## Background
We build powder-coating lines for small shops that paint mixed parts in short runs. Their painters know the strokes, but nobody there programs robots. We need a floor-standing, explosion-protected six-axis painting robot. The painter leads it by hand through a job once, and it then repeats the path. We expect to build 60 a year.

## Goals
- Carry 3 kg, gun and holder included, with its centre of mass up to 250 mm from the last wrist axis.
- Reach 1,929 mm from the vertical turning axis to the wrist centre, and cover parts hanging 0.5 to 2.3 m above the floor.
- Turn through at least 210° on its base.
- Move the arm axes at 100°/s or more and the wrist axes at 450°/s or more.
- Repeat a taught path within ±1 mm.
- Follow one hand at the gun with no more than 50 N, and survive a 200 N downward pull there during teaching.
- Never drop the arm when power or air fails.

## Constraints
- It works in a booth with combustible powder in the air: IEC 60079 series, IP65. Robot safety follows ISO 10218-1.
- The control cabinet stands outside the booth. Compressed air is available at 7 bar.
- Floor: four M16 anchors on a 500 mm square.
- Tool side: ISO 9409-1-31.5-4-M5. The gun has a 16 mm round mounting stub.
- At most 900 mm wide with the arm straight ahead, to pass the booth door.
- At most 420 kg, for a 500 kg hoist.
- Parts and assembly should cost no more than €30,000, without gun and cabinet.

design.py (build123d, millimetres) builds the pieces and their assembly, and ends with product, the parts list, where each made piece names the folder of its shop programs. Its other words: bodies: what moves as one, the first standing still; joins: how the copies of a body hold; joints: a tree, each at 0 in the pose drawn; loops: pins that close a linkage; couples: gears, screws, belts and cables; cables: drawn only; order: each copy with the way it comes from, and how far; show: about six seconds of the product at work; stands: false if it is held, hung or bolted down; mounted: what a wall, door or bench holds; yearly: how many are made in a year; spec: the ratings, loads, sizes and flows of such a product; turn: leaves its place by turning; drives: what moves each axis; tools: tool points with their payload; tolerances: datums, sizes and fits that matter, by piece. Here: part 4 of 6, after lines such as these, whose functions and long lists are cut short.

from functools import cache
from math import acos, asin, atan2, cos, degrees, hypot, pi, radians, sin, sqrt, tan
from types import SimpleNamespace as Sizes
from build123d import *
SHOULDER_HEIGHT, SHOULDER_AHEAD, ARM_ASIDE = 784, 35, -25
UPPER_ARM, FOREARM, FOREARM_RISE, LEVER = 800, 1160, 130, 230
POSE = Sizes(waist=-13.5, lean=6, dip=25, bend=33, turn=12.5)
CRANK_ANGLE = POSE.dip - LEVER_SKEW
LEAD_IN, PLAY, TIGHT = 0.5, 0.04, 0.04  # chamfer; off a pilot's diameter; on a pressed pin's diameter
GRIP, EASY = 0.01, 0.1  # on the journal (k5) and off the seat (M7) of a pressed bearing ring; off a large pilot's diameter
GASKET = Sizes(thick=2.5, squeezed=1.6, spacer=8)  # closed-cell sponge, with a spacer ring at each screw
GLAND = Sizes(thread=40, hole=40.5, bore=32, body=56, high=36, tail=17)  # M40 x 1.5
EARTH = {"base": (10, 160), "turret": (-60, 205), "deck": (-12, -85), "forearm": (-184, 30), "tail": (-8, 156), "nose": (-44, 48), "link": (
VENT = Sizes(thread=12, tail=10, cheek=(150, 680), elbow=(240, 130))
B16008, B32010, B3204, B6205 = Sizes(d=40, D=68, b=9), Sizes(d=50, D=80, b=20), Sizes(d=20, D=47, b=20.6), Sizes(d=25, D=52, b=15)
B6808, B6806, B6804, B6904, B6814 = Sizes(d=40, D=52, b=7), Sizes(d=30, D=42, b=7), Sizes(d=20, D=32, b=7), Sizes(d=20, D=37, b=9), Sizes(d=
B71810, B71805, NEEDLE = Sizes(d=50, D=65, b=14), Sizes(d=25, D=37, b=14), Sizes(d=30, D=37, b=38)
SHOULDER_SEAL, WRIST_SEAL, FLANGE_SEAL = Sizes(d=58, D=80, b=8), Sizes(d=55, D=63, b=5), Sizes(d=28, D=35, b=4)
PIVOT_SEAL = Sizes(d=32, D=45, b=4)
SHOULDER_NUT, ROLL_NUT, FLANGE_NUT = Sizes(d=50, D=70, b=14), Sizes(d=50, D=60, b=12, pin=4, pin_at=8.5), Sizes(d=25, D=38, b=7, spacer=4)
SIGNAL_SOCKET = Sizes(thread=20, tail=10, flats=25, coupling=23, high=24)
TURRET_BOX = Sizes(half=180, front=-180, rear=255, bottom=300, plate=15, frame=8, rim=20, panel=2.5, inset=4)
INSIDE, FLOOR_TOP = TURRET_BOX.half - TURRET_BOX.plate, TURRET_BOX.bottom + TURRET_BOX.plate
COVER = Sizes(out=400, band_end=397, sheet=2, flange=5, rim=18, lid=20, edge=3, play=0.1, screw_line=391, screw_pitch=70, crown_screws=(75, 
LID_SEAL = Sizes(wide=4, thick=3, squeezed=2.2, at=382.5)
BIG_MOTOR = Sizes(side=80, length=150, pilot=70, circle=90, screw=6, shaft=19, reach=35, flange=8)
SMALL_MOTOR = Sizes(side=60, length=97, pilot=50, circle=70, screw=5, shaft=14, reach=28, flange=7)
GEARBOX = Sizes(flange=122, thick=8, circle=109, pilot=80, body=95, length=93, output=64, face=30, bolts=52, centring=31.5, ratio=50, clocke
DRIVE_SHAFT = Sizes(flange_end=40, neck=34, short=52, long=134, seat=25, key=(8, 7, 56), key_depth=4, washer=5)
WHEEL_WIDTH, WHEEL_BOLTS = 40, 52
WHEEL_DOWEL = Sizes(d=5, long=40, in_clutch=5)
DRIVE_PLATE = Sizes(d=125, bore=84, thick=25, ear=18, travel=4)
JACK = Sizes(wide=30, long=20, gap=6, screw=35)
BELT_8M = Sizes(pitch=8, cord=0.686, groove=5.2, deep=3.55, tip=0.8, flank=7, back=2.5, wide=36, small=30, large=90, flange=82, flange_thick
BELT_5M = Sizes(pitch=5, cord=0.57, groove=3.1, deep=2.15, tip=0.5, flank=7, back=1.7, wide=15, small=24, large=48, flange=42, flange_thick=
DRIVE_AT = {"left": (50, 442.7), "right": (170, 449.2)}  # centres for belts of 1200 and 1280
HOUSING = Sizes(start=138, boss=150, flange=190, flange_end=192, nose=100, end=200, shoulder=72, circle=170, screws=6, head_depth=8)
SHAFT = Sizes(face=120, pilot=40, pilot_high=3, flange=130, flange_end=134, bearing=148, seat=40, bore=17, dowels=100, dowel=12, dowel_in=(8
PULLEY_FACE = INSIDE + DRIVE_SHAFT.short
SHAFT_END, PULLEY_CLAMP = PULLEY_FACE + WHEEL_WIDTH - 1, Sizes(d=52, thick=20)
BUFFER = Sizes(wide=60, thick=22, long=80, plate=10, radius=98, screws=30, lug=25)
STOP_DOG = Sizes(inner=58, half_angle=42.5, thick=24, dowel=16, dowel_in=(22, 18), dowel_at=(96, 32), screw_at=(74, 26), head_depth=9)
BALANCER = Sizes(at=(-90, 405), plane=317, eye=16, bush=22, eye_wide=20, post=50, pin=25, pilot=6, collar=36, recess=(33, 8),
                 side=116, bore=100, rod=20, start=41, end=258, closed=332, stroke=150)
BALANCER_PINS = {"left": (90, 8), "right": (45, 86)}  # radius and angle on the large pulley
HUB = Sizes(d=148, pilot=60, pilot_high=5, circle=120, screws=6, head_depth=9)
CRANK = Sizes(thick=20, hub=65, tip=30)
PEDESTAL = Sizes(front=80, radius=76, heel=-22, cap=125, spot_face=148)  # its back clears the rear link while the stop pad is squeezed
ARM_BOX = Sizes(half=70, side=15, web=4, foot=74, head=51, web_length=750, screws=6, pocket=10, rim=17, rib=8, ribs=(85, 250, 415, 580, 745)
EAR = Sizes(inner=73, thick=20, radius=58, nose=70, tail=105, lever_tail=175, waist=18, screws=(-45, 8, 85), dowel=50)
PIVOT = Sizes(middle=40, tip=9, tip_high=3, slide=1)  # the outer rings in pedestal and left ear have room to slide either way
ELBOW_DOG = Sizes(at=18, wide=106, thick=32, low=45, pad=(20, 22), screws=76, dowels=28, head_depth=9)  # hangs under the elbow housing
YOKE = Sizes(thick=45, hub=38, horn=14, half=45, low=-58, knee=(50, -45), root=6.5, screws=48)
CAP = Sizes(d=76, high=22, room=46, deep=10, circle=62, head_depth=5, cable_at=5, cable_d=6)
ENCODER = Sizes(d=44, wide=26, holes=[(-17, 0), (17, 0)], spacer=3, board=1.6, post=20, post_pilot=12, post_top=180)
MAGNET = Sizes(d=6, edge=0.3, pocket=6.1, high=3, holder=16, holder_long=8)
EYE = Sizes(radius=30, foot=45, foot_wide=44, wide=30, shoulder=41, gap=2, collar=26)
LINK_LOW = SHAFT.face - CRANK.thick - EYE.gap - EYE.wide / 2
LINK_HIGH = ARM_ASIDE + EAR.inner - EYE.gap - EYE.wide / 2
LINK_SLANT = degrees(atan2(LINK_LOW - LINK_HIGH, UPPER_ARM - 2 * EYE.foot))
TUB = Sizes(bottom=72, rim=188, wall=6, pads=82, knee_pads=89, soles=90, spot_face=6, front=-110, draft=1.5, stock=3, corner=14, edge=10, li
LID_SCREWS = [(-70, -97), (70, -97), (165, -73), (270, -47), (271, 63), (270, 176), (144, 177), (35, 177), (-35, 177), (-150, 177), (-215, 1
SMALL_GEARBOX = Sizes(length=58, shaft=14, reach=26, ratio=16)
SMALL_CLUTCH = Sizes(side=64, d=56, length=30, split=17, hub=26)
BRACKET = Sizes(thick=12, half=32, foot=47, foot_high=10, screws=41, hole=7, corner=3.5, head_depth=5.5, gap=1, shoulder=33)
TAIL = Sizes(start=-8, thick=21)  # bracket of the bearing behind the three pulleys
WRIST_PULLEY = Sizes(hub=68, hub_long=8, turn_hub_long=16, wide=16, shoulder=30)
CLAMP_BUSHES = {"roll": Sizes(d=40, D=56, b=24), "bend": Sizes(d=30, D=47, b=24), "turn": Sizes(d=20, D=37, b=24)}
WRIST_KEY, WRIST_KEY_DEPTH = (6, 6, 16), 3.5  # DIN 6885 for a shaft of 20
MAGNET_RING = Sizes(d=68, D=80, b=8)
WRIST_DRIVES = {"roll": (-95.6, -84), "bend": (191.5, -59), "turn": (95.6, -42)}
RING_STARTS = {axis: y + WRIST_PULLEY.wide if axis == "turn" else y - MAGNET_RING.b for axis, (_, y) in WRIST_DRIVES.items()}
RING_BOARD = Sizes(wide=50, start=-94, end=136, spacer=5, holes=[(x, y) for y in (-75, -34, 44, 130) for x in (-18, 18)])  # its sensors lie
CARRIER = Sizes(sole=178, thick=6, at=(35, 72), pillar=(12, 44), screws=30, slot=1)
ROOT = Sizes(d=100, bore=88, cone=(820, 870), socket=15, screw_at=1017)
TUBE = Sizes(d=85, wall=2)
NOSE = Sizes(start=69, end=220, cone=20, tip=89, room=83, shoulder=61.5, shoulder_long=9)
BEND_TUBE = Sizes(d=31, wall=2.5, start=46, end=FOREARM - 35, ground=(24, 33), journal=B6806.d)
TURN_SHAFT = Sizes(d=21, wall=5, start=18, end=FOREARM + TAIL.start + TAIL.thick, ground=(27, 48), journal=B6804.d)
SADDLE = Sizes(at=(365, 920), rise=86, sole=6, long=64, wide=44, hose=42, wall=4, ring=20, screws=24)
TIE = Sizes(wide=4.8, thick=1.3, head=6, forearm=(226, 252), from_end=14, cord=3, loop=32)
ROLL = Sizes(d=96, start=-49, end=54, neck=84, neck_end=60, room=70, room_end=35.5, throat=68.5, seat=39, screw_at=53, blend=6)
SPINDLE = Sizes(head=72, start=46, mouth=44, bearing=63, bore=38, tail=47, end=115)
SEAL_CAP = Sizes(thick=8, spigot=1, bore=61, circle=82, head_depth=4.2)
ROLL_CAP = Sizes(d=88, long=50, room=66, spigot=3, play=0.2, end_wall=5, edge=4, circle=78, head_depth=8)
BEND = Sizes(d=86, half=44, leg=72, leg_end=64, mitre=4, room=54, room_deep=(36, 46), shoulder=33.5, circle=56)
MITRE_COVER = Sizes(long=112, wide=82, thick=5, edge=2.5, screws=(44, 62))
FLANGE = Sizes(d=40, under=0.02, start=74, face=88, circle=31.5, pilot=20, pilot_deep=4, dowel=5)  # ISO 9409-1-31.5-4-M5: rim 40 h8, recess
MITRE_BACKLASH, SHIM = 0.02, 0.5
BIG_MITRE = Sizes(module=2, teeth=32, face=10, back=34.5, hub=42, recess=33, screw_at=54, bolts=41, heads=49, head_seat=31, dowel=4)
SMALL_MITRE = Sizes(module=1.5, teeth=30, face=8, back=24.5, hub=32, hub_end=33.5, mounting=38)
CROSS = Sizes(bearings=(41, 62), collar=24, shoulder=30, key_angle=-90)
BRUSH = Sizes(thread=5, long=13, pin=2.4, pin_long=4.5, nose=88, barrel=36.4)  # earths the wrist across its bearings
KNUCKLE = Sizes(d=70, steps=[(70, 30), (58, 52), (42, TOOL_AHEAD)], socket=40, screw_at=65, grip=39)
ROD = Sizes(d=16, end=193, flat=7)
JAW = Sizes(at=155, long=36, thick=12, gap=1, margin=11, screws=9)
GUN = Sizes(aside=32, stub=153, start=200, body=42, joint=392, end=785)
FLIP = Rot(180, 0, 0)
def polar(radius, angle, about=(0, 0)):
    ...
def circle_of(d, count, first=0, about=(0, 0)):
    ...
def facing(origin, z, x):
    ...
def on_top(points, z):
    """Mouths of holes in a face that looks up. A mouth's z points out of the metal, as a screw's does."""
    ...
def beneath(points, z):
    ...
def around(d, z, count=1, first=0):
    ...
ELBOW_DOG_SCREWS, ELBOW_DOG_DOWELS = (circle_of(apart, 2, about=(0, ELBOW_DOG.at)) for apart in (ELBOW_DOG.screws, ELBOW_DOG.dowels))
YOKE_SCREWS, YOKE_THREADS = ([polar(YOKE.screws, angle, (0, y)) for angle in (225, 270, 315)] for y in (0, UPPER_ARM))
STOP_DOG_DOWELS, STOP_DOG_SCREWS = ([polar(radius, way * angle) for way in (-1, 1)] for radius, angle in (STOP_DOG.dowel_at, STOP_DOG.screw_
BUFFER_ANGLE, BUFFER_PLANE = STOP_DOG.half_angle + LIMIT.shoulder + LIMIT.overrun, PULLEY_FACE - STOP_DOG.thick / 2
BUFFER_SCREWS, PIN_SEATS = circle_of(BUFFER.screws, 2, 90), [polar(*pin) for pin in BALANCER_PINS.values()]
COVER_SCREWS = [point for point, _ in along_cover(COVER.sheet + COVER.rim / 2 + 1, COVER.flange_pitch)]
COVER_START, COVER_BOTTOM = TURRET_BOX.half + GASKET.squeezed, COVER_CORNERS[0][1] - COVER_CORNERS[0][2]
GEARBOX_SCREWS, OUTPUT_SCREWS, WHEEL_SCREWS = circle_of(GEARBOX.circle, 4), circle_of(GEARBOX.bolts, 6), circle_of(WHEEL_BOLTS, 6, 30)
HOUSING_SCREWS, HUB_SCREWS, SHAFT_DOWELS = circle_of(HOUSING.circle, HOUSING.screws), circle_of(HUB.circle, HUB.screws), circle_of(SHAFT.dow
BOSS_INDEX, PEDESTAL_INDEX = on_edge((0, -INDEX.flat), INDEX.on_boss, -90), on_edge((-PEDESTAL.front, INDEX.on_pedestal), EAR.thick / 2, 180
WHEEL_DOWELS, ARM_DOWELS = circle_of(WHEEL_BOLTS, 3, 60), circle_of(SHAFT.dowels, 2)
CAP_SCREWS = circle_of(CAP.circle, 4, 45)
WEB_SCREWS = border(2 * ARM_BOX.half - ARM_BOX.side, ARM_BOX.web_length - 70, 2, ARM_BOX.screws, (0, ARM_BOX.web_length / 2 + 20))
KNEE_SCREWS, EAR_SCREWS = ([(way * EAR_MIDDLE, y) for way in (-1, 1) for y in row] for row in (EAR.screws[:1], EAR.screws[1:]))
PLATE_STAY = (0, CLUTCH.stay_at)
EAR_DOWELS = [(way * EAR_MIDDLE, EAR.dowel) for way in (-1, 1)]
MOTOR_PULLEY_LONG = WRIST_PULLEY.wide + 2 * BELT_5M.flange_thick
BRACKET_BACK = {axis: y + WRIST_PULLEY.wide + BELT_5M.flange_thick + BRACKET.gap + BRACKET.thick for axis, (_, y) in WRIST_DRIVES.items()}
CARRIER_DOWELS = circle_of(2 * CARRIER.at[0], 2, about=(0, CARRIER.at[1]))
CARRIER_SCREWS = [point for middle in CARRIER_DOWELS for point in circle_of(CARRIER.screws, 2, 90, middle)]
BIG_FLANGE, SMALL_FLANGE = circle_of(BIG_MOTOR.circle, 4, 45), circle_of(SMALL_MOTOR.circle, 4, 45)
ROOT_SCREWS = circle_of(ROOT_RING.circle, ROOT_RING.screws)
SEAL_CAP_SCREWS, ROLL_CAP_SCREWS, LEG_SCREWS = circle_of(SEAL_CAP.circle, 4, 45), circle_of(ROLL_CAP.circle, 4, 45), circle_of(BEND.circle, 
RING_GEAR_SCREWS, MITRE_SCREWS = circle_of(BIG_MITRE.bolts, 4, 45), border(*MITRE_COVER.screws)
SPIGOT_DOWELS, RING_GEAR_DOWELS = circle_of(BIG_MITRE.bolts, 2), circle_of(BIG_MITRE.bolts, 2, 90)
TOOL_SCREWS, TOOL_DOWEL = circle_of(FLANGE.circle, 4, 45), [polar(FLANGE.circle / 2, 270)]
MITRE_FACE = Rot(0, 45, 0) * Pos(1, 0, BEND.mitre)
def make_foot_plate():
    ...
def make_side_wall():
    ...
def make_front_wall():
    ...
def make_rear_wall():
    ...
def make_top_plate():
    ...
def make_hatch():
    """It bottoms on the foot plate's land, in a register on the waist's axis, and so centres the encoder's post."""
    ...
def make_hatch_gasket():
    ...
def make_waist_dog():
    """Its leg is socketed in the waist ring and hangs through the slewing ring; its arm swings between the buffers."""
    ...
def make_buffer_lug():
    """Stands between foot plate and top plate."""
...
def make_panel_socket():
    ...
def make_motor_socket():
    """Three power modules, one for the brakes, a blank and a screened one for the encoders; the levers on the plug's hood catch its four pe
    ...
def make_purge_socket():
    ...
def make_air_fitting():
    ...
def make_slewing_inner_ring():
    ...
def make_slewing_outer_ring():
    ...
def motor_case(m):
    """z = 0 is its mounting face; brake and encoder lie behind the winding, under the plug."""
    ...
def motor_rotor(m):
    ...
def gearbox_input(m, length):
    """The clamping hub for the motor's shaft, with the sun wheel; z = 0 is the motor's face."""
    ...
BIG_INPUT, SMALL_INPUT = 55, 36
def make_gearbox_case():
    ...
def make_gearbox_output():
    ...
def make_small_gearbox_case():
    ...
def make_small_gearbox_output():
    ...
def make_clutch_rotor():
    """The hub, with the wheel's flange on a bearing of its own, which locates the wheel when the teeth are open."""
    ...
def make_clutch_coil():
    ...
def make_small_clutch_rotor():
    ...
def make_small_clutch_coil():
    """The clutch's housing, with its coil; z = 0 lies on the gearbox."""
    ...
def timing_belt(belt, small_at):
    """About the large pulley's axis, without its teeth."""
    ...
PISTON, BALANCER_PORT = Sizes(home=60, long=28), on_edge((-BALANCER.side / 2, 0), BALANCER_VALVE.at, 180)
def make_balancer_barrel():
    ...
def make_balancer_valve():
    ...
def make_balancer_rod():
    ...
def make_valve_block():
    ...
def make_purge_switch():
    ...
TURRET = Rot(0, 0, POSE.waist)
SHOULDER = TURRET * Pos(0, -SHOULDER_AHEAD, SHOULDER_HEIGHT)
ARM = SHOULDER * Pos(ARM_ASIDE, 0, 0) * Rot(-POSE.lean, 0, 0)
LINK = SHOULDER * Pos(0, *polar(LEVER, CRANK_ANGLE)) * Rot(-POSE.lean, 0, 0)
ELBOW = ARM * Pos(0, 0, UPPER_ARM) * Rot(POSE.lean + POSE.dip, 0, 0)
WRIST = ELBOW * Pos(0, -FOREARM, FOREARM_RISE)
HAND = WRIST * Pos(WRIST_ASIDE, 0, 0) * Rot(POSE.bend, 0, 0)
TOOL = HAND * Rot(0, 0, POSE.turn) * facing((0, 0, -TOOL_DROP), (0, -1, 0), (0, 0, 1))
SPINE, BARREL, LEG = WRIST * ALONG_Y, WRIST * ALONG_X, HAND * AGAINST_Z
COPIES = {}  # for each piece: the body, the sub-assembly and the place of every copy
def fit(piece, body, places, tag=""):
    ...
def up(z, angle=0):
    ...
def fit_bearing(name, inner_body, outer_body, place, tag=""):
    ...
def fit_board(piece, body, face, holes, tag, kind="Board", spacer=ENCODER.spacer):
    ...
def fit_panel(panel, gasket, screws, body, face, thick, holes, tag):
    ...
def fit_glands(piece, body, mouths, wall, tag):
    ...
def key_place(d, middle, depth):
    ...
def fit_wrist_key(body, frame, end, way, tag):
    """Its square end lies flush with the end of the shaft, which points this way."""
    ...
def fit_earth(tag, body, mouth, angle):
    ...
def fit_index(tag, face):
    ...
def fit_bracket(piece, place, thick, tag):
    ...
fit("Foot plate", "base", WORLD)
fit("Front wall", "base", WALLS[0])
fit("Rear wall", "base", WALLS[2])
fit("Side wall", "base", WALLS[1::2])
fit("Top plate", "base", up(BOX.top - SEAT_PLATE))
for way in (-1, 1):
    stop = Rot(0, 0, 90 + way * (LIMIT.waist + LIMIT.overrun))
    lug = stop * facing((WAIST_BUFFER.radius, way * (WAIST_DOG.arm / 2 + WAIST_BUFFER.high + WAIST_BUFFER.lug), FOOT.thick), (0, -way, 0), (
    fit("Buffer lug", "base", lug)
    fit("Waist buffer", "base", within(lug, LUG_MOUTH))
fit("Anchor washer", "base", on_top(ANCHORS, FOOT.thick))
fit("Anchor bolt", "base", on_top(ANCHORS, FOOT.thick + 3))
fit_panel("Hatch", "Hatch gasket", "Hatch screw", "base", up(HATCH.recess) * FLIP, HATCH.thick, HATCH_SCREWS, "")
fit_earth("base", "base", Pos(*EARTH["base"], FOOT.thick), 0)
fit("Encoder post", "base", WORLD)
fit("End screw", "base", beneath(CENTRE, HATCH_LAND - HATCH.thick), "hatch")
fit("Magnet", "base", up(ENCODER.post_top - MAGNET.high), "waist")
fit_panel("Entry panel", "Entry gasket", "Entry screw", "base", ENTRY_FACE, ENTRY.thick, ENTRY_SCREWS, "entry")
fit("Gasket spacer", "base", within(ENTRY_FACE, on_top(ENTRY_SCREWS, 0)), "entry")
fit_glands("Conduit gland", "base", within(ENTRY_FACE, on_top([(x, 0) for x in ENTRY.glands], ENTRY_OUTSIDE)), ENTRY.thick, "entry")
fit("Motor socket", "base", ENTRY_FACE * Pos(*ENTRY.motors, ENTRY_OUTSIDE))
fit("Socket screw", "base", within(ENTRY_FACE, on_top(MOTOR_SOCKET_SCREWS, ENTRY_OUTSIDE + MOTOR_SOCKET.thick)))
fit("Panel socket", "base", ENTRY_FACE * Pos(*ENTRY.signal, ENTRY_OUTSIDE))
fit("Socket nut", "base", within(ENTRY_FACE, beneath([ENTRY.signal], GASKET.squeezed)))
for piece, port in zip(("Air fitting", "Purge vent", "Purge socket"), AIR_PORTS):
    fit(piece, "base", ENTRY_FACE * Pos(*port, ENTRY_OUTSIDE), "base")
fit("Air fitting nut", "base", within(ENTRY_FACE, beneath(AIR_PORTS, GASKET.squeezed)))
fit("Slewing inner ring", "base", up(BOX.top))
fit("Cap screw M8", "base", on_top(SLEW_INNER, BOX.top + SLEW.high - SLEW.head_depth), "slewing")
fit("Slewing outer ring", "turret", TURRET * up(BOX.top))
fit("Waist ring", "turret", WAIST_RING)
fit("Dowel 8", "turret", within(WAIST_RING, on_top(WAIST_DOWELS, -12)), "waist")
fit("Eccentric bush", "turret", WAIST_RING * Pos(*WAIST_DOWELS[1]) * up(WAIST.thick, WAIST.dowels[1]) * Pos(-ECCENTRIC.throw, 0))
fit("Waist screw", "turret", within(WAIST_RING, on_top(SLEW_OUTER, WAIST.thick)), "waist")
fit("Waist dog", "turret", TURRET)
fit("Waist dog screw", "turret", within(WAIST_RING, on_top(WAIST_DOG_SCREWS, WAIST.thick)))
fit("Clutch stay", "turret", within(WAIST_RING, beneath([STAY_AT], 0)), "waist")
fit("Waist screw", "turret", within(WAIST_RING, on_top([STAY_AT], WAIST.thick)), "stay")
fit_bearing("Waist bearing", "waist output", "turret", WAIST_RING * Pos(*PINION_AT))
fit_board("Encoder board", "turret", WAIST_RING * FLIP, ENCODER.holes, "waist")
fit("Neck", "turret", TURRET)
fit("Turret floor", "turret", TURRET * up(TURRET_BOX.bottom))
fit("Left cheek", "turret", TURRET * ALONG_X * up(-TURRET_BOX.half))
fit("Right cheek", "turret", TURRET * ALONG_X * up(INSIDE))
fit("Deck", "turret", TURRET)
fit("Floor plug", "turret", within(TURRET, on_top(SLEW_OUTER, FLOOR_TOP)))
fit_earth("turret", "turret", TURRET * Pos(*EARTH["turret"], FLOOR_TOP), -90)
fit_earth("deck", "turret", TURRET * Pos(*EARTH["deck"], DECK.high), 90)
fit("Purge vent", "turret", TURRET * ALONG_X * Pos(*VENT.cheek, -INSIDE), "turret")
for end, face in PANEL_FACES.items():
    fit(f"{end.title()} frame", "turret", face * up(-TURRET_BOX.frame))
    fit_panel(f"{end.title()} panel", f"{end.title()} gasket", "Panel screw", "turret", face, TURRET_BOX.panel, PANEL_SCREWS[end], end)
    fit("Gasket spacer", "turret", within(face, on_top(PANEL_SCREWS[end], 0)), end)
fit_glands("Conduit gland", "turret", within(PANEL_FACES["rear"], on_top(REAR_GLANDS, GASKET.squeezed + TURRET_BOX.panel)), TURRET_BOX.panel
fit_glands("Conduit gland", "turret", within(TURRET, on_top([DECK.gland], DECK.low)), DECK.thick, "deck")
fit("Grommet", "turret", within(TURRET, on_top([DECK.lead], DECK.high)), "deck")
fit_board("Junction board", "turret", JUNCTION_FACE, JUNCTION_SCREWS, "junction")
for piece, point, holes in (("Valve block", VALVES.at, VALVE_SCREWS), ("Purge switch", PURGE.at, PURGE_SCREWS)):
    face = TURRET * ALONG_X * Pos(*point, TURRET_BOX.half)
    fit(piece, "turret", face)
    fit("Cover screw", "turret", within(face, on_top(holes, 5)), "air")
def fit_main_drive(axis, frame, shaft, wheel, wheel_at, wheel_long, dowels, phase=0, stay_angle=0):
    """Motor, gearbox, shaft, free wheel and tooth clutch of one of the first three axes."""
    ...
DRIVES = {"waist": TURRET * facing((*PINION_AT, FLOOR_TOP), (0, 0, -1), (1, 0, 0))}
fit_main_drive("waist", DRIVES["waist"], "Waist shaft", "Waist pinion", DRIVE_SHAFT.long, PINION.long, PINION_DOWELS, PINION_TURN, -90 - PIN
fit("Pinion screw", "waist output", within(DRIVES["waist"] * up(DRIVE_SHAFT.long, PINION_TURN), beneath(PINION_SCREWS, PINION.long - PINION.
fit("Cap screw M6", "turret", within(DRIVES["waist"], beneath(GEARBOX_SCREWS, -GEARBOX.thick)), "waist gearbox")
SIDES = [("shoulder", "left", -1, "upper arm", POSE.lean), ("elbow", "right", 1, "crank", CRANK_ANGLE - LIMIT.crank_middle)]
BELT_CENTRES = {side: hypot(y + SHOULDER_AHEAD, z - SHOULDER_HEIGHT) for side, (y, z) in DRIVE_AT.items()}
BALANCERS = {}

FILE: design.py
for axis, side, way, body, angle in SIDES:
    y, z = DRIVE_AT[side]
    DRIVES[axis] = drive = TURRET * facing((way * INSIDE, y, z), (way, 0, 0), (0, -SHOULDER_AHEAD - y, SHOULDER_HEIGHT - z))
    fit_main_drive(axis, drive, "Drive shaft", "Small pulley", DRIVE_SHAFT.short, WHEEL_WIDTH, WHEEL_DOWELS)
    fit("Pulley flange", f"{axis} output", drive * up(DRIVE_SHAFT.short), axis)
    fit("Wheel screw", f"{axis} output", within(drive, beneath(WHEEL_SCREWS, DRIVE_SHAFT.short)), axis)
    fit_bearing("Drive bearing", f"{axis} output", "turret", drive * up(GEARBOX.face), axis)
    fit("Gearbox screw", "turret", within(drive, beneath(GEARBOX_SCREWS, -GEARBOX.thick)), axis)
    fit("Drive plate", "turret", drive * up(TURRET_BOX.plate), axis)
    fit("Jack lug", "turret", drive * Pos(DRIVE_PLATE.d / 2 + JACK.gap + JACK.long / 2, 0, TURRET_BOX.plate), axis)
    fit("Jack screw", "turret", within(drive, around(DRIVE_PLATE.d + 2 * JACK.screw, 1.5 * TURRET_BOX.plate)), axis)
    fit("Clutch stay", "turret", drive * Pos(*PLATE_STAY, TURRET_BOX.plate + DRIVE_PLATE.thick), axis)
    fit("Stay screw", "turret", within(drive, beneath([PLATE_STAY], TURRET_BOX.plate)), axis)
    fit(f"{axis.title()} belt", "turret", drive * Pos(BELT_CENTRES[side], 0, DRIVE_SHAFT.short + (WHEEL_WIDTH + BELT_8M.flange_thick) / 2))

    fixed = SHOULDER * facing((0, 0, 0), (way, 0, 0), (0, 0, 1))
    turning = fixed * up(0, angle)
    housing = fixed * up(0, 90 + 90 * way)
    fit("Bearing housing", "turret", housing, axis)
    fit_index(axis, housing * BOSS_INDEX)
    fit("Housing screw", "turret", within(fixed, on_top(HOUSING_SCREWS, HOUSING.flange_end - HOUSING.head_depth)), axis)
    for hand in (-1, 1):
        stop = fixed * up(BUFFER_PLANE, hand * BUFFER_ANGLE) * facing((BUFFER.radius, hand * BUFFER.long, 0), (0, hand, 0), (0, 0, 1))
        fit("Stop lug", "turret", stop, axis)
        fit("Buffer", "turret", stop, axis)
        fit("Buffer screw", "turret", within(stop, on_top(BUFFER_SCREWS, BUFFER.lug)), axis)
    fit("Shoulder seal", "turret", fixed * up(HOUSING.start + 1), axis)
    fit_bearing("Taper bearing", body, "turret", fixed * up(SHAFT.bearing), f"{axis} inboard")
    fit_bearing("Taper bearing", body, "turret", fixed * up(HOUSING.end - B32010.b), f"{axis} outboard")
    fit("Shoulder shaft", body, turning, axis)
    fit("Crank dowel" if body == "crank" else "Hub dowel", body, within(turning, beneath(SHAFT_DOWELS, SHAFT.face + SHAFT.dowel_in[0])))
    fit("Shoulder nut", body, turning * up(HOUSING.end), axis)
    fit("Pulley key", body, [turning * up(0, half) * key_place(SHAFT.seat, SHAFT_END - SHAFT.key[2] / 2, SHAFT.key_depth) for half in (0, 180)], axis)
    fit("Large pulley", body, turning * up(PULLEY_FACE), axis)
    dog = turning * up(PULLEY_FACE - STOP_DOG.thick)
    fit("Stop dog", body, dog, axis)
    fit("Dog dowel", body, within(turning, beneath(STOP_DOG_DOWELS, PULLEY_FACE + STOP_DOG.dowel_in[0])), axis)
    fit("Dog screw", body, within(dog, beneath(STOP_DOG_SCREWS, STOP_DOG.head_depth)), axis)
    fit("Pulley clamp", body, turning * up(PULLEY_FACE + WHEEL_WIDTH), axis)
    fit("Draw bolt", body, turning * up(PULLEY_FACE + WHEEL_WIDTH + PULLEY_CLAMP.thick), axis)

    post = TURRET * facing((0, *BALANCER.at), (way, 0, 0), (0, 0, 1))
    pin = turning * Pos(*polar(*BALANCER_PINS[side]))
    fit("Balancer post", "turret", post, axis)
    fit("Draw washer", "turret", post * up(INSIDE) * FLIP, f"{axis} post")
    fit("Post screw", "turret", post * up(INSIDE - 3) * FLIP, axis)
    fit("Balancer pin", body, pin, axis)
    fit("End washer", body, pin * up(PULLEY_FACE + BALANCER.recess[1]) * FLIP, f"{axis} pin")
    fit("End screw", body, pin * up(PULLEY_FACE + BALANCER.recess[1] - 3) * FLIP, f"{axis} pin")
    for holder, place in (("turret", post), (body, pin)):
        fit("Pin washer", holder, place * up(EYE_END), f"{axis} balancer")
        fit("End screw", holder, place * up(EYE_END + 2), f"{axis} balancer")
    low, high = ((place * up(BALANCER.plane)).position for place in (post, pin))
    BALANCERS[axis] = [facing(point, high - low, post.z_axis.direction) for point in (low, high)]
    fit("Balancer barrel", f"{axis} barrel", BALANCERS[axis][0], axis)
    fit("Balancer valve", f"{axis} barrel", BALANCERS[axis][0] * BALANCER_PORT, axis)
    fit("Balancer rod", f"{axis} rod", BALANCERS[axis][1], axis)
    for end, place in (("barrel", post), ("rod", pin)):
        fit("Eye bush", f"{axis} {end}", place * up(BALANCER.plane - BALANCER.eye_wide / 2), axis)

    outline = TURRET * ALONG_X
    fit("Cover gasket", "turret", outline * up(way * (TURRET_BOX.half + GASKET.squeezed / 2) - GASKET.thick / 2), axis)
    fit("Gasket spacer", "turret", within(outline, (on_top if way > 0 else beneath)(COVER_SCREWS, way * TURRET_BOX.half)), axis)
    fit("Cover flange", "turret", outline * up(way * (COVER_START + COVER.flange / 2) - COVER.flange / 2), axis)
    fit("Cover screw", "turret", within(outline, (on_top if way > 0 else beneath)(COVER_SCREWS, way * (COVER_START + COVER.flange))), axis)
    fit(f"{side.title()} cover band", "turret", outline)
    fit(f"{side.title()} cover lid", "turret", outline)
    fit("Lid seal", "turret", outline * up(way * LID_SEAL.at), axis)
    fit("Cover lid screw", "turret", within(outline, lid_screw_mouths(0, way)), axis)

# ---------------------------------------------------------------- upper arm, crank and rear link
LOW_PIVOT, HIGH_PIVOT, EARS = ARM * ALONG_X, ARM * up(UPPER_ARM) * ALONG_X, ELBOW * ALONG_X
HUB_PLACE = SHOULDER * facing((0, 0, 0), (-1, 0, 0), (0, 0, 1)) * up(0, POSE.lean)
STAND = SHOULDER * Pos(ARM_ASIDE, 0, 0) * ALONG_X
fit("Left arm side", "upper arm", ARM * facing((-ARM_BOX.half, 0, 0), (1, 0, 0), (0, 1, 0)))
fit("Right arm side", "upper arm", ARM * facing((ARM_BOX.half, 0, 0), (-1, 0, 0), (0, -1, 0)))
for way in (-1, 1):
    fit("Arm web", "upper arm", ARM * web_place(way))
    fit("Web screw", "upper arm", within(ARM * web_place(way), on_top(WEB_SCREWS, ARM_BOX.web)))
for side, start, heads in (("left", -ARM_INNER, on_top(YOKE_SCREWS, YOKE.thick)), ("right", ARM_INNER - YOKE.thick, beneath(YOKE_SCREWS, 0))):
    fit("Stop yoke", "upper arm", HIGH_PIVOT * up(start), side)
    fit("Yoke screw", "upper arm", within(HIGH_PIVOT * up(start), heads), side)
fit("Arm hub", "upper arm", HUB_PLACE)
fit("Hub screw", "upper arm", within(HUB_PLACE, on_top(HUB_SCREWS, SHAFT.face - HUB.head_depth)))
fit("Trunnion", "upper arm", LOW_PIVOT)
fit("Elbow shaft", "upper arm", HIGH_PIVOT)
fit_earth("arm", "upper arm", LOW_PIVOT * TRUNNION_HEAD[0], 90)
fit("Magnet holder", "upper arm", [pivot * up(EAR_OUTER) for pivot in (LOW_PIVOT, HIGH_PIVOT)])
fit("Magnet", "upper arm", [pivot * up(EAR_OUTER + PIVOT.tip_high - MAGNET.high) for pivot in (LOW_PIVOT, HIGH_PIVOT)], "arm")
fit("Pedestal", "turret", STAND * up(EAR.inner))
fit_index("pedestal", STAND * up(EAR.inner) * PEDESTAL_INDEX)
fit("Right ear", "forearm", EARS * up(EAR.inner))
fit("Left ear", "forearm", EARS * up(-EAR_OUTER))
PIVOTS = [("pedestal", "Pedestal", "Pedestal cap", "turret", STAND), ("right ear", "Right ear", "Elbow cap", "forearm", EARS), ("left ear", "Left ear", "Blind cap", "forearm", EARS * FLIP)]

for tag, _, cap, body, frame in PIVOTS:
    fit("Pivot spacer", "upper arm", frame, tag)
    fit("Pivot seal", body, frame * up(EAR.inner), tag)
    fit_bearing("Pivot bearing", "upper arm", body, frame * up(EAR_OUTER - B6205.b), tag)
    cap_place = frame * up(EAR_OUTER, 180 * (tag == "pedestal"))
    fit(cap, body, cap_place)
    fit("Pivot cap screw", body, within(cap_place, on_top(CAP_SCREWS, CAP.high - CAP.head_depth)), tag)
    if cap != "Blind cap":
        fit_board("Encoder board", body, cap_place * up(CAP.deep) * FLIP, ENCODER.holes, tag)
        fit("Grommet", body, within(cap_place, around(PEDESTAL.cap if tag == "pedestal" else CAP.d, CAP.cable_at, first=90)), tag)
fit("Pivot shim", "forearm", EARS * FLIP * up(EAR_OUTER))
fit("Crank", "crank", SHOULDER * ALONG_X * up(0, CRANK_ANGLE))
fit("Link tube", "link", LINK * Pos((LINK_LOW + LINK_HIGH) / 2, 0, UPPER_ARM / 2) * Rot(0, -LINK_SLANT, 0))
LINK_PINS = {"crank": LINK * facing((LINK_LOW, 0, 0), (-1, 0, 0), (0, -1, 0)), "forearm": LINK * facing((LINK_HIGH, 0, UPPER_ARM), (-1, 0, 0), (0, -1, 0))}
for body, pin in LINK_PINS.items():
    eye = pin if body == "crank" else pin * FLIP
    fit("Link eye", "link", eye, body)
    fit_bearing("Link bearing", body, "link", pin * up(-B3204.b / 2), body)
    fit("Link circlip", "link", eye * up(B3204.b / 2), body)
    fit("Link pin", body, pin, body)
    fit("Pin washer", body, pin * up(B3204.b / 2), "link")
    fit("End screw", body, pin * up(B3204.b / 2 + 2), "link")
    back = pin * FLIP * up(EYE.wide / 2 + EYE.gap + CRANK.thick)
    fit("Pin washer", body, back, body)
    fit("End screw", body, back * up(2), body)
fit_earth("link", "link", LINK_PINS["forearm"] * FLIP * EYE_EARTH[0], 0)

# ---------------------------------------------------------------- elbow housing and forearm
fit("Elbow housing", "forearm", ELBOW)
fit("Cap screw M8", "forearm", within(ELBOW, on_top(EAR_SCREWS, TUB.pads)), "ears")
fit("Knee screw", "forearm", within(ELBOW, on_top(KNEE_SCREWS, TUB.knee_pads)))
fit("Dowel 8", "forearm", within(ELBOW, on_top(EAR_DOWELS, TUB.pads - 22)), "ears")
fit("Elbow dog", "forearm", ELBOW)
fit("Dowel 8", "forearm", within(ELBOW, on_top(ELBOW_DOG_DOWELS, TUB.pads - 22)), "dog")
fit("Elbow dog screw", "forearm", within(ELBOW, beneath(ELBOW_DOG_SCREWS, ELBOW_DOG.low + ELBOW_DOG.head_depth)))
fit("Stop pad", "forearm", [ELBOW * facing((0, ELBOW_DOG.at + way * ELBOW_DOG.thick / 2, ELBOW_DOG.low + ELBOW_DOG.pad[1] / 2), (0, way, 0), (1, 0, 0)) for way in (-1, 1)])
fit_panel("Elbow lid", "Elbow gasket", "Lid screw", "forearm", ELBOW * up(TUB.rim), TUB.lid, LID_SCREWS, "")
fit("Gasket spacer", "forearm", within(ELBOW, on_top(LID_SCREWS, TUB.rim)), "lid")
fit_glands("Conduit gland", "forearm", within(ELBOW, beneath([TUB.gland], TUB.bottom)), TUB.pads - TUB.bottom, "elbow")
RING_BOARD_FACE = ELBOW * up(CARRIER.sole) * Rot(0, 180, 0)
fit("Board carrier", "forearm", ELBOW * up(CARRIER.sole))
fit("Dowel 5", "forearm", within(ELBOW, on_top(CARRIER_DOWELS, CARRIER.sole - 5)), "carrier")
fit("Carrier screw", "forearm", within(ELBOW, on_top(CARRIER_SCREWS, CARRIER.sole + CARRIER.thick)))
fit_board("Ring encoder board", "forearm", RING_BOARD_FACE, RING_BOARD.holes, "rings", "Ring board", RING_BOARD.spacer)
fit("Grommet", "forearm", within(ELBOW, on_top([TUB.lead], TUB.bottom + TUB.wall)), "elbow")
fit_earth("forearm", "forearm", ELBOW * Pos(*EARTH["forearm"], TUB.pads), 0)
fit_earth("tail", "forearm", ELBOW * Pos(*EARTH["tail"], TUB.bottom) * FLIP, -90)
fit_earth("nose", "forearm", ELBOW * TUB_NOSE * Pos(*EARTH["nose"]), 215)
fit_earth("root", "forearm", SPINE * ROOT_EARTH[0], 0)
fit("Purge vent", "forearm", within(ELBOW, beneath([VENT.elbow], TUB.bottom)), "forearm")
fit("Root ring", "forearm", SPINE)
fit("Cap screw M6", "forearm", within(SPINE, beneath(ROOT_SCREWS, ROOT_END)), "root")
fit("Root screw", "forearm", within(SPINE, root_mouths(ROOT.d)))
for piece in ("Forearm root", "Forearm tube", "Forearm nose"):
    fit(piece, "forearm", SPINE)
SADDLES = [WRIST * facing((0, y, d / 2), (0, 0, 1), (0, 1, 0)) for y, d in zip(SADDLE.at, (TUBE.d, ROOT.d))]
fit("Front saddle", "forearm", SADDLES[0])
fit("Rear saddle", "forearm", SADDLES[1])
fit("Rivet nut", "forearm", within(SPINE, saddle_mouths(0) + saddle_mouths(1)))
fit("Saddle screw", "forearm", [saddle * mouth for saddle in SADDLES for mouth in on_top(circle_of(2 * SADDLE.screws, 2), SADDLE.sole)])
fit("Forearm tie", "forearm", [SPINE * up(z, 180) for z in TIE.forearm])

# ---------------------------------------------------------------- wrist gears: each stands half a pitch from its mate
SMALL_STEP, BIG_STEP = 180 / SMALL_MITRE.teeth, 180 / BIG_MITRE.teeth
FLANGE_PLACE = LEG * up(0, 180 - POSE.turn)
CROSS_TURN = 180 + POSE.turn - SMALL_STEP
CROSS_ANGLE = POSE.bend - 90 - CROSS_TURN
SHAFT_PLACES = {"roll": SPINE, "bend": SPINE * up(0, BIG_STEP - POSE.bend), "turn": SPINE * up(0, SMALL_STEP - CROSS_ANGLE - CROSS.key_angle)}
SHAFT_BODIES = {"roll": "roll", "bend": "bend tube", "turn": "turn shaft"}
for axis, (x, y) in WRIST_DRIVES.items():
    DRIVES[axis] = drive = ELBOW * facing((x, BRACKET_BACK[axis] + SMALL_CLUTCH.length, FOREARM_RISE), (0, -1, 0), (1, 0, 0))
    motor, holder = drive * up(-SMALL_GEARBOX.length, -90), drive * up(SMALL_CLUTCH.length)
    wheel, shaft = holder * up(BRACKET.thick + BRACKET.gap), SHAFT_PLACES[axis] * up(FOREARM)
    fit_bracket("Motor bracket", holder, BRACKET.thick, axis)
    fit_bearing("Bracket bearing", f"{axis} output", "forearm", holder * up(BRACKET.thick - B6904.b), axis)
    fit("Small motor case", "forearm", motor, axis)
    fit("Small motor rotor", f"{axis} rotor", motor, axis)
    fit("Small motor screw", "forearm", within(motor, beneath(SMALL_FLANGE, -SMALL_MOTOR.flange)), axis)
    fit("Small gearbox case", "forearm", drive, axis)
    fit("Small gearbox input", f"{axis} rotor", motor, axis)
    fit("Small gearbox output", f"{axis} output", drive, axis)
    fit("Small clutch coil", "forearm", drive, axis)
    fit("Small clutch rotor", f"{axis} output", drive, axis)
    fit("Small clutch screw", "forearm", within(holder, on_top(SMALL_FLANGE, BRACKET.thick - BRACKET.head_depth)), axis)
    fit("Motor pulley", f"{axis} output", wheel, axis)
    fit("Motor pulley flange", f"{axis} output", [wheel * up(BELT_5M.flange_thick) * FLIP, wheel * up(BELT_5M.flange_thick + WRIST_PULLEY.wide)], axis)
    fit_wrist_key(f"{axis} output", wheel, MOTOR_PULLEY_LONG, 1, axis)
    fit("Set screw M4", f"{axis} output", within(wheel, around(B6904.d - 2 + 2 * 5, MOTOR_PULLEY_LONG / 2, first=90)), axis)
    back = y + WRIST_PULLEY.wide + WRIST_PULLEY.turn_hub_long * (axis == "turn")
    fit(f"{axis.title()} pulley", SHAFT_BODIES[axis], shaft * (up(back) * FLIP if axis == "turn" else up(y - WRIST_PULLEY.hub_long)))
    fit(f"{axis.title()} clamp bush", SHAFT_BODIES[axis], shaft * up(back - CLAMP_BUSHES[axis].b))
    fit("Magnet ring", SHAFT_BODIES[axis], shaft * up(RING_STARTS[axis]), axis)
    fit("Long wrist belt" if axis == "bend" else "Short wrist belt", "forearm", SPINE * up(FOREARM + y + WRIST_PULLEY.wide / 2, 180 * (x < 0)), axis)
fit_bracket("Tail bracket", ELBOW * facing((0, TAIL.start + TAIL.thick, FOREARM_RISE), (0, -1, 0), (1, 0, 0)), TAIL.thick, "tail")
fit_bearing("Link bearing", "turn shaft", "forearm", SPINE * up(TURN_SHAFT.end - B3204.b), "tail")

for tag, frame, inner_body, outer_body in (("roll", SPINE * up(NOSE.start) * FLIP, "roll", "forearm"), ("bend", BARREL * up(ROLL.end), "bend", "roll")):
    fit_bearing("Wrist bearing", inner_body, outer_body, frame * up(-SEAL_CAP.spigot - B71810.b), tag)
    fit("Seal cap", outer_body, frame, tag)
    fit("Wrist seal", outer_body, frame * up(SEAL_CAP.thick - WRIST_SEAL.b), tag)
    fit("Seal cap screw", outer_body, within(frame, on_top(SEAL_CAP_SCREWS, SEAL_CAP.thick - SEAL_CAP.head_depth)), tag)
fit("Roll spindle", "roll", SPINE)
fit("Roll tube", "roll", SPINE)
fit("Roll nut", "roll", SPINE * up(ROLL_BEARING + B71810.b))
fit("Earthing brush", "forearm", within(SPINE, around(ROLL_NUT.D, BRUSH.nose, first=180)), "roll")
fit("Earthing brush", "roll", within(BARREL, around(WRIST_SEAL.d, BRUSH.barrel, first=270)), "bend")
fit_bearing("Root bearing", "roll", "forearm", SPINE * up(ROOT_END))
fit("Roll housing", "roll", WRIST)
fit("Neck screw", "roll", within(SPINE, neck_mouths(ROLL.neck)))
ROLL_CAP_PLACE = WRIST * AGAINST_X * up(-ROLL.start)
fit("Roll cap", "roll", ROLL_CAP_PLACE)
fit("Roll cap screw", "roll", within(ROLL_CAP_PLACE, on_top(ROLL_CAP_SCREWS, ROLL_CAP.long - ROLL_CAP.head_depth)))
fit("Bend tube", "bend tube", SHAFT_PLACES["bend"])
fit("Tube mitre gear", "bend tube", SHAFT_PLACES["bend"])
fit("Gear set screw", "bend tube", within(SHAFT_PLACES["bend"], gear_screw_mouths(BIG_MITRE.hub)))
fit("Tube gear shim", "bend tube", SPINE * up(SPINDLE.bearing - SHIM))
fit("Turn shaft", "turn shaft", SHAFT_PLACES["turn"])
fit_bearing("Tube bearing", "bend tube", "roll", SPINE * up(SPINDLE.bearing), "front")
fit_bearing("Tube bearing", "bend tube", "turn shaft", SPINE * up(BEND_TUBE.end - B6806.b), "rear")
fit_bearing("Shaft bearing", "turn shaft", "bend tube", SPINE * up(SMALL_MITRE.mounting))
for tag, cross_at in zip(("front", "rear"), CROSS.bearings):
    fit_bearing("Cross bearing", "cross shaft", "bend", BARREL * up(cross_at), tag)
fit("Gear spacer", "cross shaft", BARREL * up(SMALL_MITRE.mounting))
fit("Cross shaft", "cross shaft", BARREL * up(0, CROSS_ANGLE))
for tag, body, place in (("turn shaft", "turn shaft", SHAFT_PLACES["turn"]), ("cross in", "cross shaft", BARREL * up(0, CROSS_ANGLE + CROSS.key_angle)),
                         ("cross out", "cross shaft", HAND * AGAINST_X * up(0, CROSS_TURN)), ("flange", "tool", FLANGE_PLACE)):
    fit("Small mitre gear", body, place, tag)
    fit("Gear shim", body, place * up(SMALL_MITRE.mounting - SHIM), tag)
    fit_wrist_key(body, place, TURN_SHAFT.start, -1, tag)
fit("Bend housing", "bend", HAND)
fit("Ring mitre gear", "bend", BARREL * up(0, POSE.bend))
fit("Ring gear shim", "bend", BARREL * up(ROLL.seat - SHIM))
fit("Ring gear screw", "bend", within(BARREL * up(0, POSE.bend), beneath(RING_GEAR_SCREWS, BIG_MITRE.head_seat)))
fit("Dowel 4", "bend", within(HAND * AGAINST_X, on_top(SPIGOT_DOWELS, SPIGOT_END - 7)))
fit("Mitre cover", "bend", HAND * MITRE_FACE)
fit("Mitre cover screw", "bend", within(HAND * MITRE_FACE, on_top(MITRE_SCREWS, MITRE_COVER.thick)))
fit_bearing("Flange bearing", "tool", "bend", LEG * up(FLANGE_BEARING))
fit("Flange cap", "bend", LEG * up(BEND.leg_end))
fit("Flange seal", "bend", LEG * up(BEND.leg_end + SEAL_CAP.thick - FLANGE_SEAL.b))
fit("Seal cap screw", "bend", within(LEG, on_top(LEG_SCREWS, BEND.leg_end + SEAL_CAP.thick - SEAL_CAP.head_depth)), "turn")

# ---------------------------------------------------------------- tool
fit("Tool flange", "tool", FLANGE_PLACE)
fit("Flange spacer", "tool", FLANGE_PLACE * up(FLANGE_NUT_FACE))
fit("Flange nut", "tool", FLANGE_PLACE * up(FLANGE_NUT_FACE) * FLIP)
fit("Dowel 5", "tool", within(FLANGE_PLACE, on_top(TOOL_DOWEL, FLANGE.face - 5)), "flange")
fit("Knuckle", "tool", TOOL)
fit("Knuckle screw", "tool", within(FLANGE_PLACE, on_top(TOOL_SCREWS, FLANGE.face + KNUCKLE.grip)))
fit("Gun rod", "tool", TOOL)
fit_earth("gun", "tool", TOOL * up(ROD.end), 250)
fit("Rod set screw", "tool", within(TOOL, around(2 * (ROD.flat + 12), KNUCKLE.screw_at)))
for angle in (0, 180):
    jaw = TOOL * Pos(-GUN.aside / 2, 0, JAW.at + JAW.long / 2) * Rot(angle, 0, 0)
    fit("Clamp jaw", "tool", jaw)
    fit("Jaw screw", "tool", jaw * JAW_MOUTHS[1])
GUN_PLACE = TOOL * Pos(-GUN.aside, 0, 0)
fit("Gun body", "tool", GUN_PLACE)
fit("Gun lance", "tool", GUN_PLACE)


def copies(piece, shape):
    return [place * shape for _, _, place in COPIES[piece]]


if __name__ == "__main__":
    assembly = Compound(children=[
        *copies("Foot plate", make_foot_plate()),  # Foot plate
        *copies("Front wall", make_front_wall()),  # Front wall
        *copies("Rear wall", make_rear_wall()),  # Rear wall
        *copies("Side wall", make_side_wall()),  # Side wall
        *copies("Top plate", make_top_plate()),  # Top plate
        *copies("Buffer lug", make_buffer_lug()),  # Buffer lug
        *copies("Waist buffer", make_waist_buffer()),  # Waist buffer
        *copies("Anchor washer", ring(17, 30, 3)),  # Anchor washer
        *copies("Anchor bolt", make_anchor_bolt()),  # Anchor bolt
        *copies("Hatch gasket", make_hatch_gasket()),  # Hatch gasket
        *copies("Hatch", make_hatch()),  # Hatch
        *copies("Hatch screw", screw("ISO7380", 6, 16)),  # Hatch screw
        *copies("Earth lug", make_earth_lug()),  # Earth lug
        *copies("Earth screw", screw("ISO7380", 5, 10)),  # Earth screw
        *copies("Encoder post", make_encoder_post()),  # Encoder post
        *copies("End screw", screw("ISO7380", 8, 16)),  # End screw
        *copies("Magnet", ring(0, MAGNET.d, MAGNET.high, MAGNET.edge)),  # Magnet
        *copies("Entry gasket", make_entry_gasket()),  # Entry gasket
        *copies("Entry panel", make_entry_panel()),  # Entry panel
        *copies("Gasket spacer", ring(5.3, GASKET.spacer, GASKET.squeezed)),  # Gasket spacer
        *copies("Panel screw", screw("ISO7380", 5, 10)),  # Panel screw
        *copies("Conduit gland", make_conduit_gland()),  # Conduit gland
        *copies("Gland nut", thin_nut(GLAND.thread, 6)),  # Gland nut
        *copies("Panel socket", make_panel_socket()),  # Panel socket
        *copies("Socket nut", thin_nut(SIGNAL_SOCKET.thread, 4)),  # Socket nut
        *copies("Motor socket", make_motor_socket()),  # Motor socket
        *copies("Socket screw", screw("ISO4762", 4, 8)),  # Socket screw
        *copies("Entry screw", screw("ISO7380", 5, 12)),  # Entry screw
        *copies("Air fitting", make_air_fitting()),  # Air fitting
        *copies("Purge vent", make_purge_vent()),  # Purge vent
        *copies("Purge socket", make_purge_socket()),  # Purge socket
        *copies("Air fitting nut", thin_nut(12, 6)),  # Air fitting nut
        *copies("Slewing inner ring", make_slewing_inner_ring()),  # Slewing inner ring
        *copies("Cap screw M8", screw("ISO4762", 8, 25)),  # Cap screw M8
        *copies("Slewing outer ring", make_slewing_outer_ring()),  # Slewing outer ring
        *copies("Waist ring", make_waist_ring()),  # Waist ring
        *copies("Dowel 8", ring(0, 8, 22, 0.8)),  # Dowel 8
        *copies("Eccentric bush", make_eccentric_bush()),  # Eccentric bush
        *copies("Waist screw", screw("ISO4762", 8, 30)),  # Waist screw
        *copies("Waist dog", make_waist_dog()),  # Waist dog
        *copies("Waist dog screw", screw("ISO4762", 12, 35)),  # Waist dog screw
        *copies("Clutch stay", make_clutch_stay()),  # Clutch stay
        *copies("Waist bearing inner", inner_ring(B16008)),  # Waist bearing inner
        *copies("Waist bearing outer", outer_ring(B16008)),  # Waist bearing outer
        *copies("Board spacer", ring(3.2, 6, ENCODER.spacer)),  # Board spacer
        *copies("Encoder board", make_encoder_board()),  # Encoder board
        *copies("Board screw", screw("ISO7380", 3, 10)),  # Board screw
        *copies("Neck", make_neck()),  # Neck
        *copies("Turret floor", make_turret_floor()),  # Turret floor
        *copies("Left cheek", make_left_cheek()),  # Left cheek
        *copies("Right cheek", make_right_cheek()),  # Right cheek
        *copies("Deck", make_deck()),  # Deck
        *copies("Floor plug", make_floor_plug()),  # Floor plug
        *copies("Front frame", make_front_frame()),  # Front frame
        *copies("Front gasket", make_front_gasket()),  # Front gasket
        *copies("Front panel", make_front_panel()),  # Front panel
        *copies("Rear frame", make_rear_frame()),  # Rear frame
        *copies("Rear gasket", make_rear_gasket()),  # Rear gasket
        *copies("Rear panel", make_rear_panel()),  # Rear panel
        *copies("Grommet", make_grommet()),  # Grommet
        *copies("Junction board", make_junction_board()),  # Junction board
        *copies("Valve block", make_valve_block()),  # Valve block
        *copies("Cover screw", screw("ISO4762", 5, 12)),  # Cover screw
        *copies("Purge switch", make_purge_switch()),  # Purge switch
        *copies("Motor case", motor_case(BIG_MOTOR)),  # Motor case
        *copies("Motor rotor", motor_rotor(BIG_MOTOR)),  # Motor rotor
        *copies("Cap screw M6", screw("ISO4762", 6, 20)),  # Cap screw M6
        *copies("Gearbox case", make_gearbox_case()),  # Gearbox case
        *copies("Gearbox input", gearbox_input(BIG_MOTOR, BIG_INPUT)),  # Gearbox input
        *copies("Gearbox output", make_gearbox_output()),  # Gearbox output
        *copies("Waist shaft", make_waist_shaft()),  # Waist shaft
        *copies("Waist pinion", make_waist_pinion()),  # Waist pinion
        *copies("Pinion screw", screw("ISO4762", 5, 16)),  # Pinion screw
        *copies("Needle bearing", ring(NEEDLE.d, NEEDLE.D, NEEDLE.b, 0.5)),  # Needle bearing
        *copies("Wheel screw", screw("ISO7380", 5, 50)),  # Wheel screw
        *copies("Dowel 5", ring(0, 5, 10, 0.5)),  # Dowel 5
        *copies("Pulley dowel", ring(0, WHEEL_DOWEL.d, WHEEL_DOWEL.long, 0.5)),  # Pulley dowel
        *copies("Clutch rotor", make_clutch_rotor()),  # Clutch rotor
        *copies("Clutch coil", make_clutch_coil()),  # Clutch coil
        *copies("Clutch key", parallel_key(*DRIVE_SHAFT.key, square_end=True)),  # Clutch key
        *copies("Clutch washer", ring(10.5, 38, DRIVE_SHAFT.washer)),  # Clutch washer
        *copies("Clutch screw", screw("ISO4762", 10, 25)),  # Clutch screw
        *copies("End washer", ring(8.4, 32, 3)),  # End washer
        *copies("Drive shaft", make_drive_shaft()),  # Drive shaft
        *copies("Small pulley", make_small_pulley()),  # Small pulley
        *copies("Pulley flange", make_pulley_flange()),  # Pulley flange
        *copies("Drive bearing inner", inner_ring(B6814)),  # Drive bearing inner
        *copies("Drive bearing outer", outer_ring(B6814)),  # Drive bearing outer
        *copies("Gearbox screw", screw("ISO4762", 6, 35)),  # Gearbox screw
        *copies("Drive plate", make_drive_plate()),  # Drive plate
        *copies("Jack lug", make_jack_lug()),  # Jack lug
        *copies("Jack screw", screw("ISO4762", 8, 35)),  # Jack screw
        *copies("Stay screw", screw("ISO10642", 8, 40)),  # Stay screw
        *copies("Shoulder belt", timing_belt(BELT_8M, (-BELT_CENTRES["left"], 0))),  # Shoulder belt
        *copies("Bearing housing", make_bearing_housing()),  # Bearing housing
        *copies("Buffer", make_buffer()),  # Buffer
        *copies("Stop lug", make_stop_lug()),  # Stop lug
        *copies("Buffer screw", screw("ISO4762", 6, 35)),  # Buffer screw
        *copies("Index plate", make_index_plate()),  # Index plate
        *copies("Index screw", screw("ISO7380", 4, 8)),  # Index screw
        *copies("Housing screw", screw("ISO4762", 8, 16)),  # Housing screw
        *copies("Shoulder seal", shaft_seal(SHOULDER_SEAL)),  # Shoulder seal
        *copies("Taper bearing inner", inner_ring(B32010)),  # Taper bearing inner
        *copies("Taper bearing outer", outer_ring(B32010)),  # Taper bearing outer
        *copies("Shoulder shaft", make_shoulder_shaft()),  # Shoulder shaft
        *copies("Hub dowel", ring(0, 12, 40, 1)),  # Hub dowel
        *copies("Shoulder nut", lock_nut(SHOULDER_NUT)),  # Shoulder nut
        *copies("Pulley key", parallel_key(*SHAFT.key, square_end=True)),  # Pulley key
        *copies("Large pulley", make_large_pulley()),  # Large pulley
        *copies("Stop dog", make_stop_dog()),  # Stop dog
        *copies("Dog dowel", ring(0, STOP_DOG.dowel, sum(STOP_DOG.dowel_in), 1)),  # Dog dowel
        *copies("Dog screw", screw("ISO4762", 8, 35)),  # Dog screw
        *copies("Pulley clamp", make_pulley_clamp()),  # Pulley clamp
        *copies("Draw washer", ring(17, 50, 3)),  # Draw washer
        *copies("Draw bolt", screw("ISO4762", 16, 180)),  # Draw bolt
        *copies("Balancer post", make_balancer_post()),  # Balancer post
        *copies("Post screw", screw("ISO4762", 16, 45)),  # Post screw

        *copies("Balancer pin", make_balancer_pin()),  # Balancer pin
        *copies("Pin washer", ring(8.4, 24, 2)),  # Pin washer
        *copies("Balancer barrel", make_balancer_barrel()),  # Balancer barrel
        *copies("Balancer rod", make_balancer_rod()),  # Balancer rod
        *copies("Balancer valve", make_balancer_valve()),  # Balancer valve
        *copies("Eye bush", ring(BALANCER.eye, BALANCER.bush + TIGHT, BALANCER.eye_wide, 0.5)),  # Eye bush
        *copies("Cover gasket", make_cover_gasket()),  # Cover gasket
        *copies("Cover flange", make_cover_flange()),  # Cover flange
        *copies("Left cover band", make_left_cover_band()),  # Left cover band
        *copies("Left cover lid", make_left_cover_lid()),  # Left cover lid
        *copies("Lid seal", make_lid_seal()),  # Lid seal
        *copies("Cover lid screw", screw("TAPPING", 3.5, 13)),  # Cover lid screw
        *copies("Elbow belt", timing_belt(BELT_8M, (-BELT_CENTRES["right"], 0))),  # Elbow belt
        *copies("Crank dowel", ring(0, 12, 20, 1)),  # Crank dowel
        *copies("Right cover band", make_right_cover_band()),  # Right cover band
        *copies("Right cover lid", make_right_cover_lid()),  # Right cover lid
        *copies("Left arm side", make_left_arm_side()),  # Left arm side
        *copies("Right arm side", make_right_arm_side()),  # Right arm side
        *copies("Arm web", make_arm_web()),  # Arm web
        *copies("Web screw", screw("ISO7380", 5, 12)),  # Web screw
        *copies("Stop yoke", make_stop_yoke()),  # Stop yoke
        *copies("Yoke screw", screw("ISO4762", 8, 60)),  # Yoke screw
        *copies("Arm hub", make_arm_hub()),  # Arm hub
        *copies("Hub screw", screw("ISO4762", 8, 30)),  # Hub screw
        *copies("Trunnion", make_trunnion()),  # Trunnion
        *copies("Elbow shaft", make_elbow_shaft()),  # Elbow shaft
        *copies("Magnet holder", make_magnet_holder()),  # Magnet holder
        *copies("Pedestal", make_pedestal()),  # Pedestal
        *copies("Right ear", make_right_ear()),  # Right ear
        *copies("Left ear", make_left_ear()),  # Left ear
        *copies("Pivot spacer", make_pivot_spacer()),  # Pivot spacer
        *copies("Pivot bearing inner", inner_ring_with_balls(B6205)),  # Pivot bearing inner
        *copies("Pivot bearing outer", grooved_outer_ring(B6205)),  # Pivot bearing outer
        *copies("Pivot seal", shaft_seal(PIVOT_SEAL)),  # Pivot seal
        *copies("Pivot shim", ring(PIVOT_SEAL.D, B6205.D - EASY, PIVOT.slide)),  # Pivot shim
        *copies("Pedestal cap", make_pedestal_cap()),  # Pedestal cap
        *copies("Pivot cap screw", screw("ISO4762", 4, 25)),  # Pivot cap screw
        *copies("Elbow cap", make_elbow_cap()),  # Elbow cap
        *copies("Blind cap", make_blind_cap()),  # Blind cap
        *copies("Crank", make_crank()),  # Crank
        *copies("Link tube", make_link_tube()),  # Link tube
        *copies("Link eye", make_link_eye()),  # Link eye
        *copies("Link bearing inner", inner_ring_with_balls(B3204)),  # Link bearing inner
        *copies("Link bearing outer", grooved_outer_ring(B3204)),  # Link bearing outer
        *copies("Link circlip", make_link_circlip()),  # Link circlip
        *copies("Link pin", make_link_pin()),  # Link pin
        *copies("Elbow housing", make_elbow_housing()),  # Elbow housing
        *copies("Knee screw", screw("ISO4762", 8, 35)),  # Knee screw
        *copies("Elbow dog", make_elbow_dog()),  # Elbow dog
        *copies("Elbow dog screw", screw("ISO4762", 8, 35)),  # Elbow dog screw
        *copies("Stop pad", make_stop_pad()),  # Stop pad
        *copies("Elbow gasket", make_elbow_gasket()),  # Elbow gasket
        *copies("Elbow lid", make_elbow_lid()),  # Elbow lid
        *copies("Lid screw", screw("ISO7380", 4, 12)),  # Lid screw
        *copies("Ring encoder board", make_ring_encoder_board()),  # Ring encoder board
        *copies("Ring board spacer", ring(3.2, 6, RING_BOARD.spacer)),  # Ring board spacer
        *copies("Ring board screw", screw("ISO7380", 3, 12)),  # Ring board screw
        *copies("Board carrier", make_board_carrier()),  # Board carrier
        *copies("Carrier screw", screw("ISO7380", 5, 16)),  # Carrier screw
        *copies("Root ring", make_root_ring()),  # Root ring
        *copies("Root screw", screw("ISO10642", 5, 12)),  # Root screw
        *copies("Forearm root", make_forearm_root()),  # Forearm root
        *copies("Forearm tube", make_forearm_tube()),  # Forearm tube
        *copies("Forearm nose", make_forearm_nose()),  # Forearm nose
        *copies("Front saddle", make_front_saddle()),  # Front saddle
        *copies("Rear saddle", make_rear_saddle()),  # Rear saddle
        *copies("Rivet nut", make_rivet_nut()),  # Rivet nut
        *copies("Saddle screw", screw("ISO4762", 4, 16)),  # Saddle screw
        *copies("Forearm tie", cable_tie(TUBE.d)),  # Forearm tie
        *copies("Motor bracket", make_motor_bracket()),  # Motor bracket
        *copies("Tail bracket", make_tail_bracket()),  # Tail bracket
        *copies("Bracket bearing inner", inner_ring(B6904)),  # Bracket bearing inner
        *copies("Bracket bearing outer", outer_ring(B6904)),  # Bracket bearing outer
        *copies("Bracket washer", ring(5.3, 10, 1)),  # Bracket washer
        *copies("Bracket screw", screw("ISO4762", 5, 20)),  # Bracket screw
        *copies("Small motor case", motor_case(SMALL_MOTOR)),  # Small motor case
        *copies("Small motor rotor", motor_rotor(SMALL_MOTOR)),  # Small motor rotor
        *copies("Small motor screw", screw("ISO4762", 5, 16)),  # Small motor screw
        *copies("Small gearbox case", make_small_gearbox_case()),  # Small gearbox case
        *copies("Small gearbox input", gearbox_input(SMALL_MOTOR, SMALL_INPUT)),  # Small gearbox input
        *copies("Small gearbox output", make_small_gearbox_output()),  # Small gearbox output
        *copies("Small clutch coil", make_small_clutch_coil()),  # Small clutch coil
        *copies("Small clutch rotor", make_small_clutch_rotor()),  # Small clutch rotor
        *copies("Small clutch screw", screw("ISO4762", 5, 45)),  # Small clutch screw
        *copies("Motor pulley", make_motor_pulley()),  # Motor pulley
        *copies("Motor pulley flange", make_motor_pulley_flange()),  # Motor pulley flange
        *copies("Set screw M4", screw("ISO4026", 4, 5)),  # Set screw M4
        *copies("Roll pulley", make_roll_pulley()),  # Roll pulley
        *copies("Roll clamp bush", clamp_bush(CLAMP_BUSHES["roll"])),  # Roll clamp bush
        *copies("Magnet ring", ring(MAGNET_RING.d, MAGNET_RING.D, MAGNET_RING.b)),  # Magnet ring
        *copies("Wrist key", parallel_key(*WRIST_KEY, square_end=True)),  # Wrist key
        *copies("Short wrist belt", timing_belt(BELT_5M, (WRIST_DRIVES["turn"][0], 0))),  # Short wrist belt
        *copies("Bend pulley", make_bend_pulley()),  # Bend pulley
        *copies("Bend clamp bush", clamp_bush(CLAMP_BUSHES["bend"])),  # Bend clamp bush
        *copies("Long wrist belt", timing_belt(BELT_5M, (WRIST_DRIVES["bend"][0], 0))),  # Long wrist belt
        *copies("Turn pulley", make_turn_pulley()),  # Turn pulley
        *copies("Turn clamp bush", clamp_bush(CLAMP_BUSHES["turn"])),  # Turn clamp bush
        *copies("Wrist bearing inner", inner_ring(B71810)),  # Wrist bearing inner
        *copies("Wrist bearing outer", outer_ring(B71810)),  # Wrist bearing outer
        *copies("Seal cap", make_seal_cap()),  # Seal cap
        *copies("Wrist seal", shaft_seal(WRIST_SEAL)),  # Wrist seal
        *copies("Seal cap screw", screw("ISO4762", 4, 12)),  # Seal cap screw
        *copies("Roll spindle", make_roll_spindle()),  # Roll spindle
        *copies("Roll tube", make_roll_tube()),  # Roll tube
        *copies("Roll nut", make_roll_nut()),  # Roll nut
        *copies("Earthing brush", make_earthing_brush()),  # Earthing brush
        *copies("Root bearing inner", inner_ring(B6808)),  # Root bearing inner
        *copies("Root bearing outer", outer_ring(B6808)),  # Root bearing outer
        *copies("Roll housing", make_roll_housing()),  # Roll housing
        *copies("Neck screw", screw("ISO10642", 5, 12)),  # Neck screw
        *copies("Roll cap", make_roll_cap()),  # Roll cap
        *copies("Roll cap screw", screw("ISO4762", 4, 50)),  # Roll cap screw
        *copies("Bend tube", make_bend_tube()),  # Bend tube
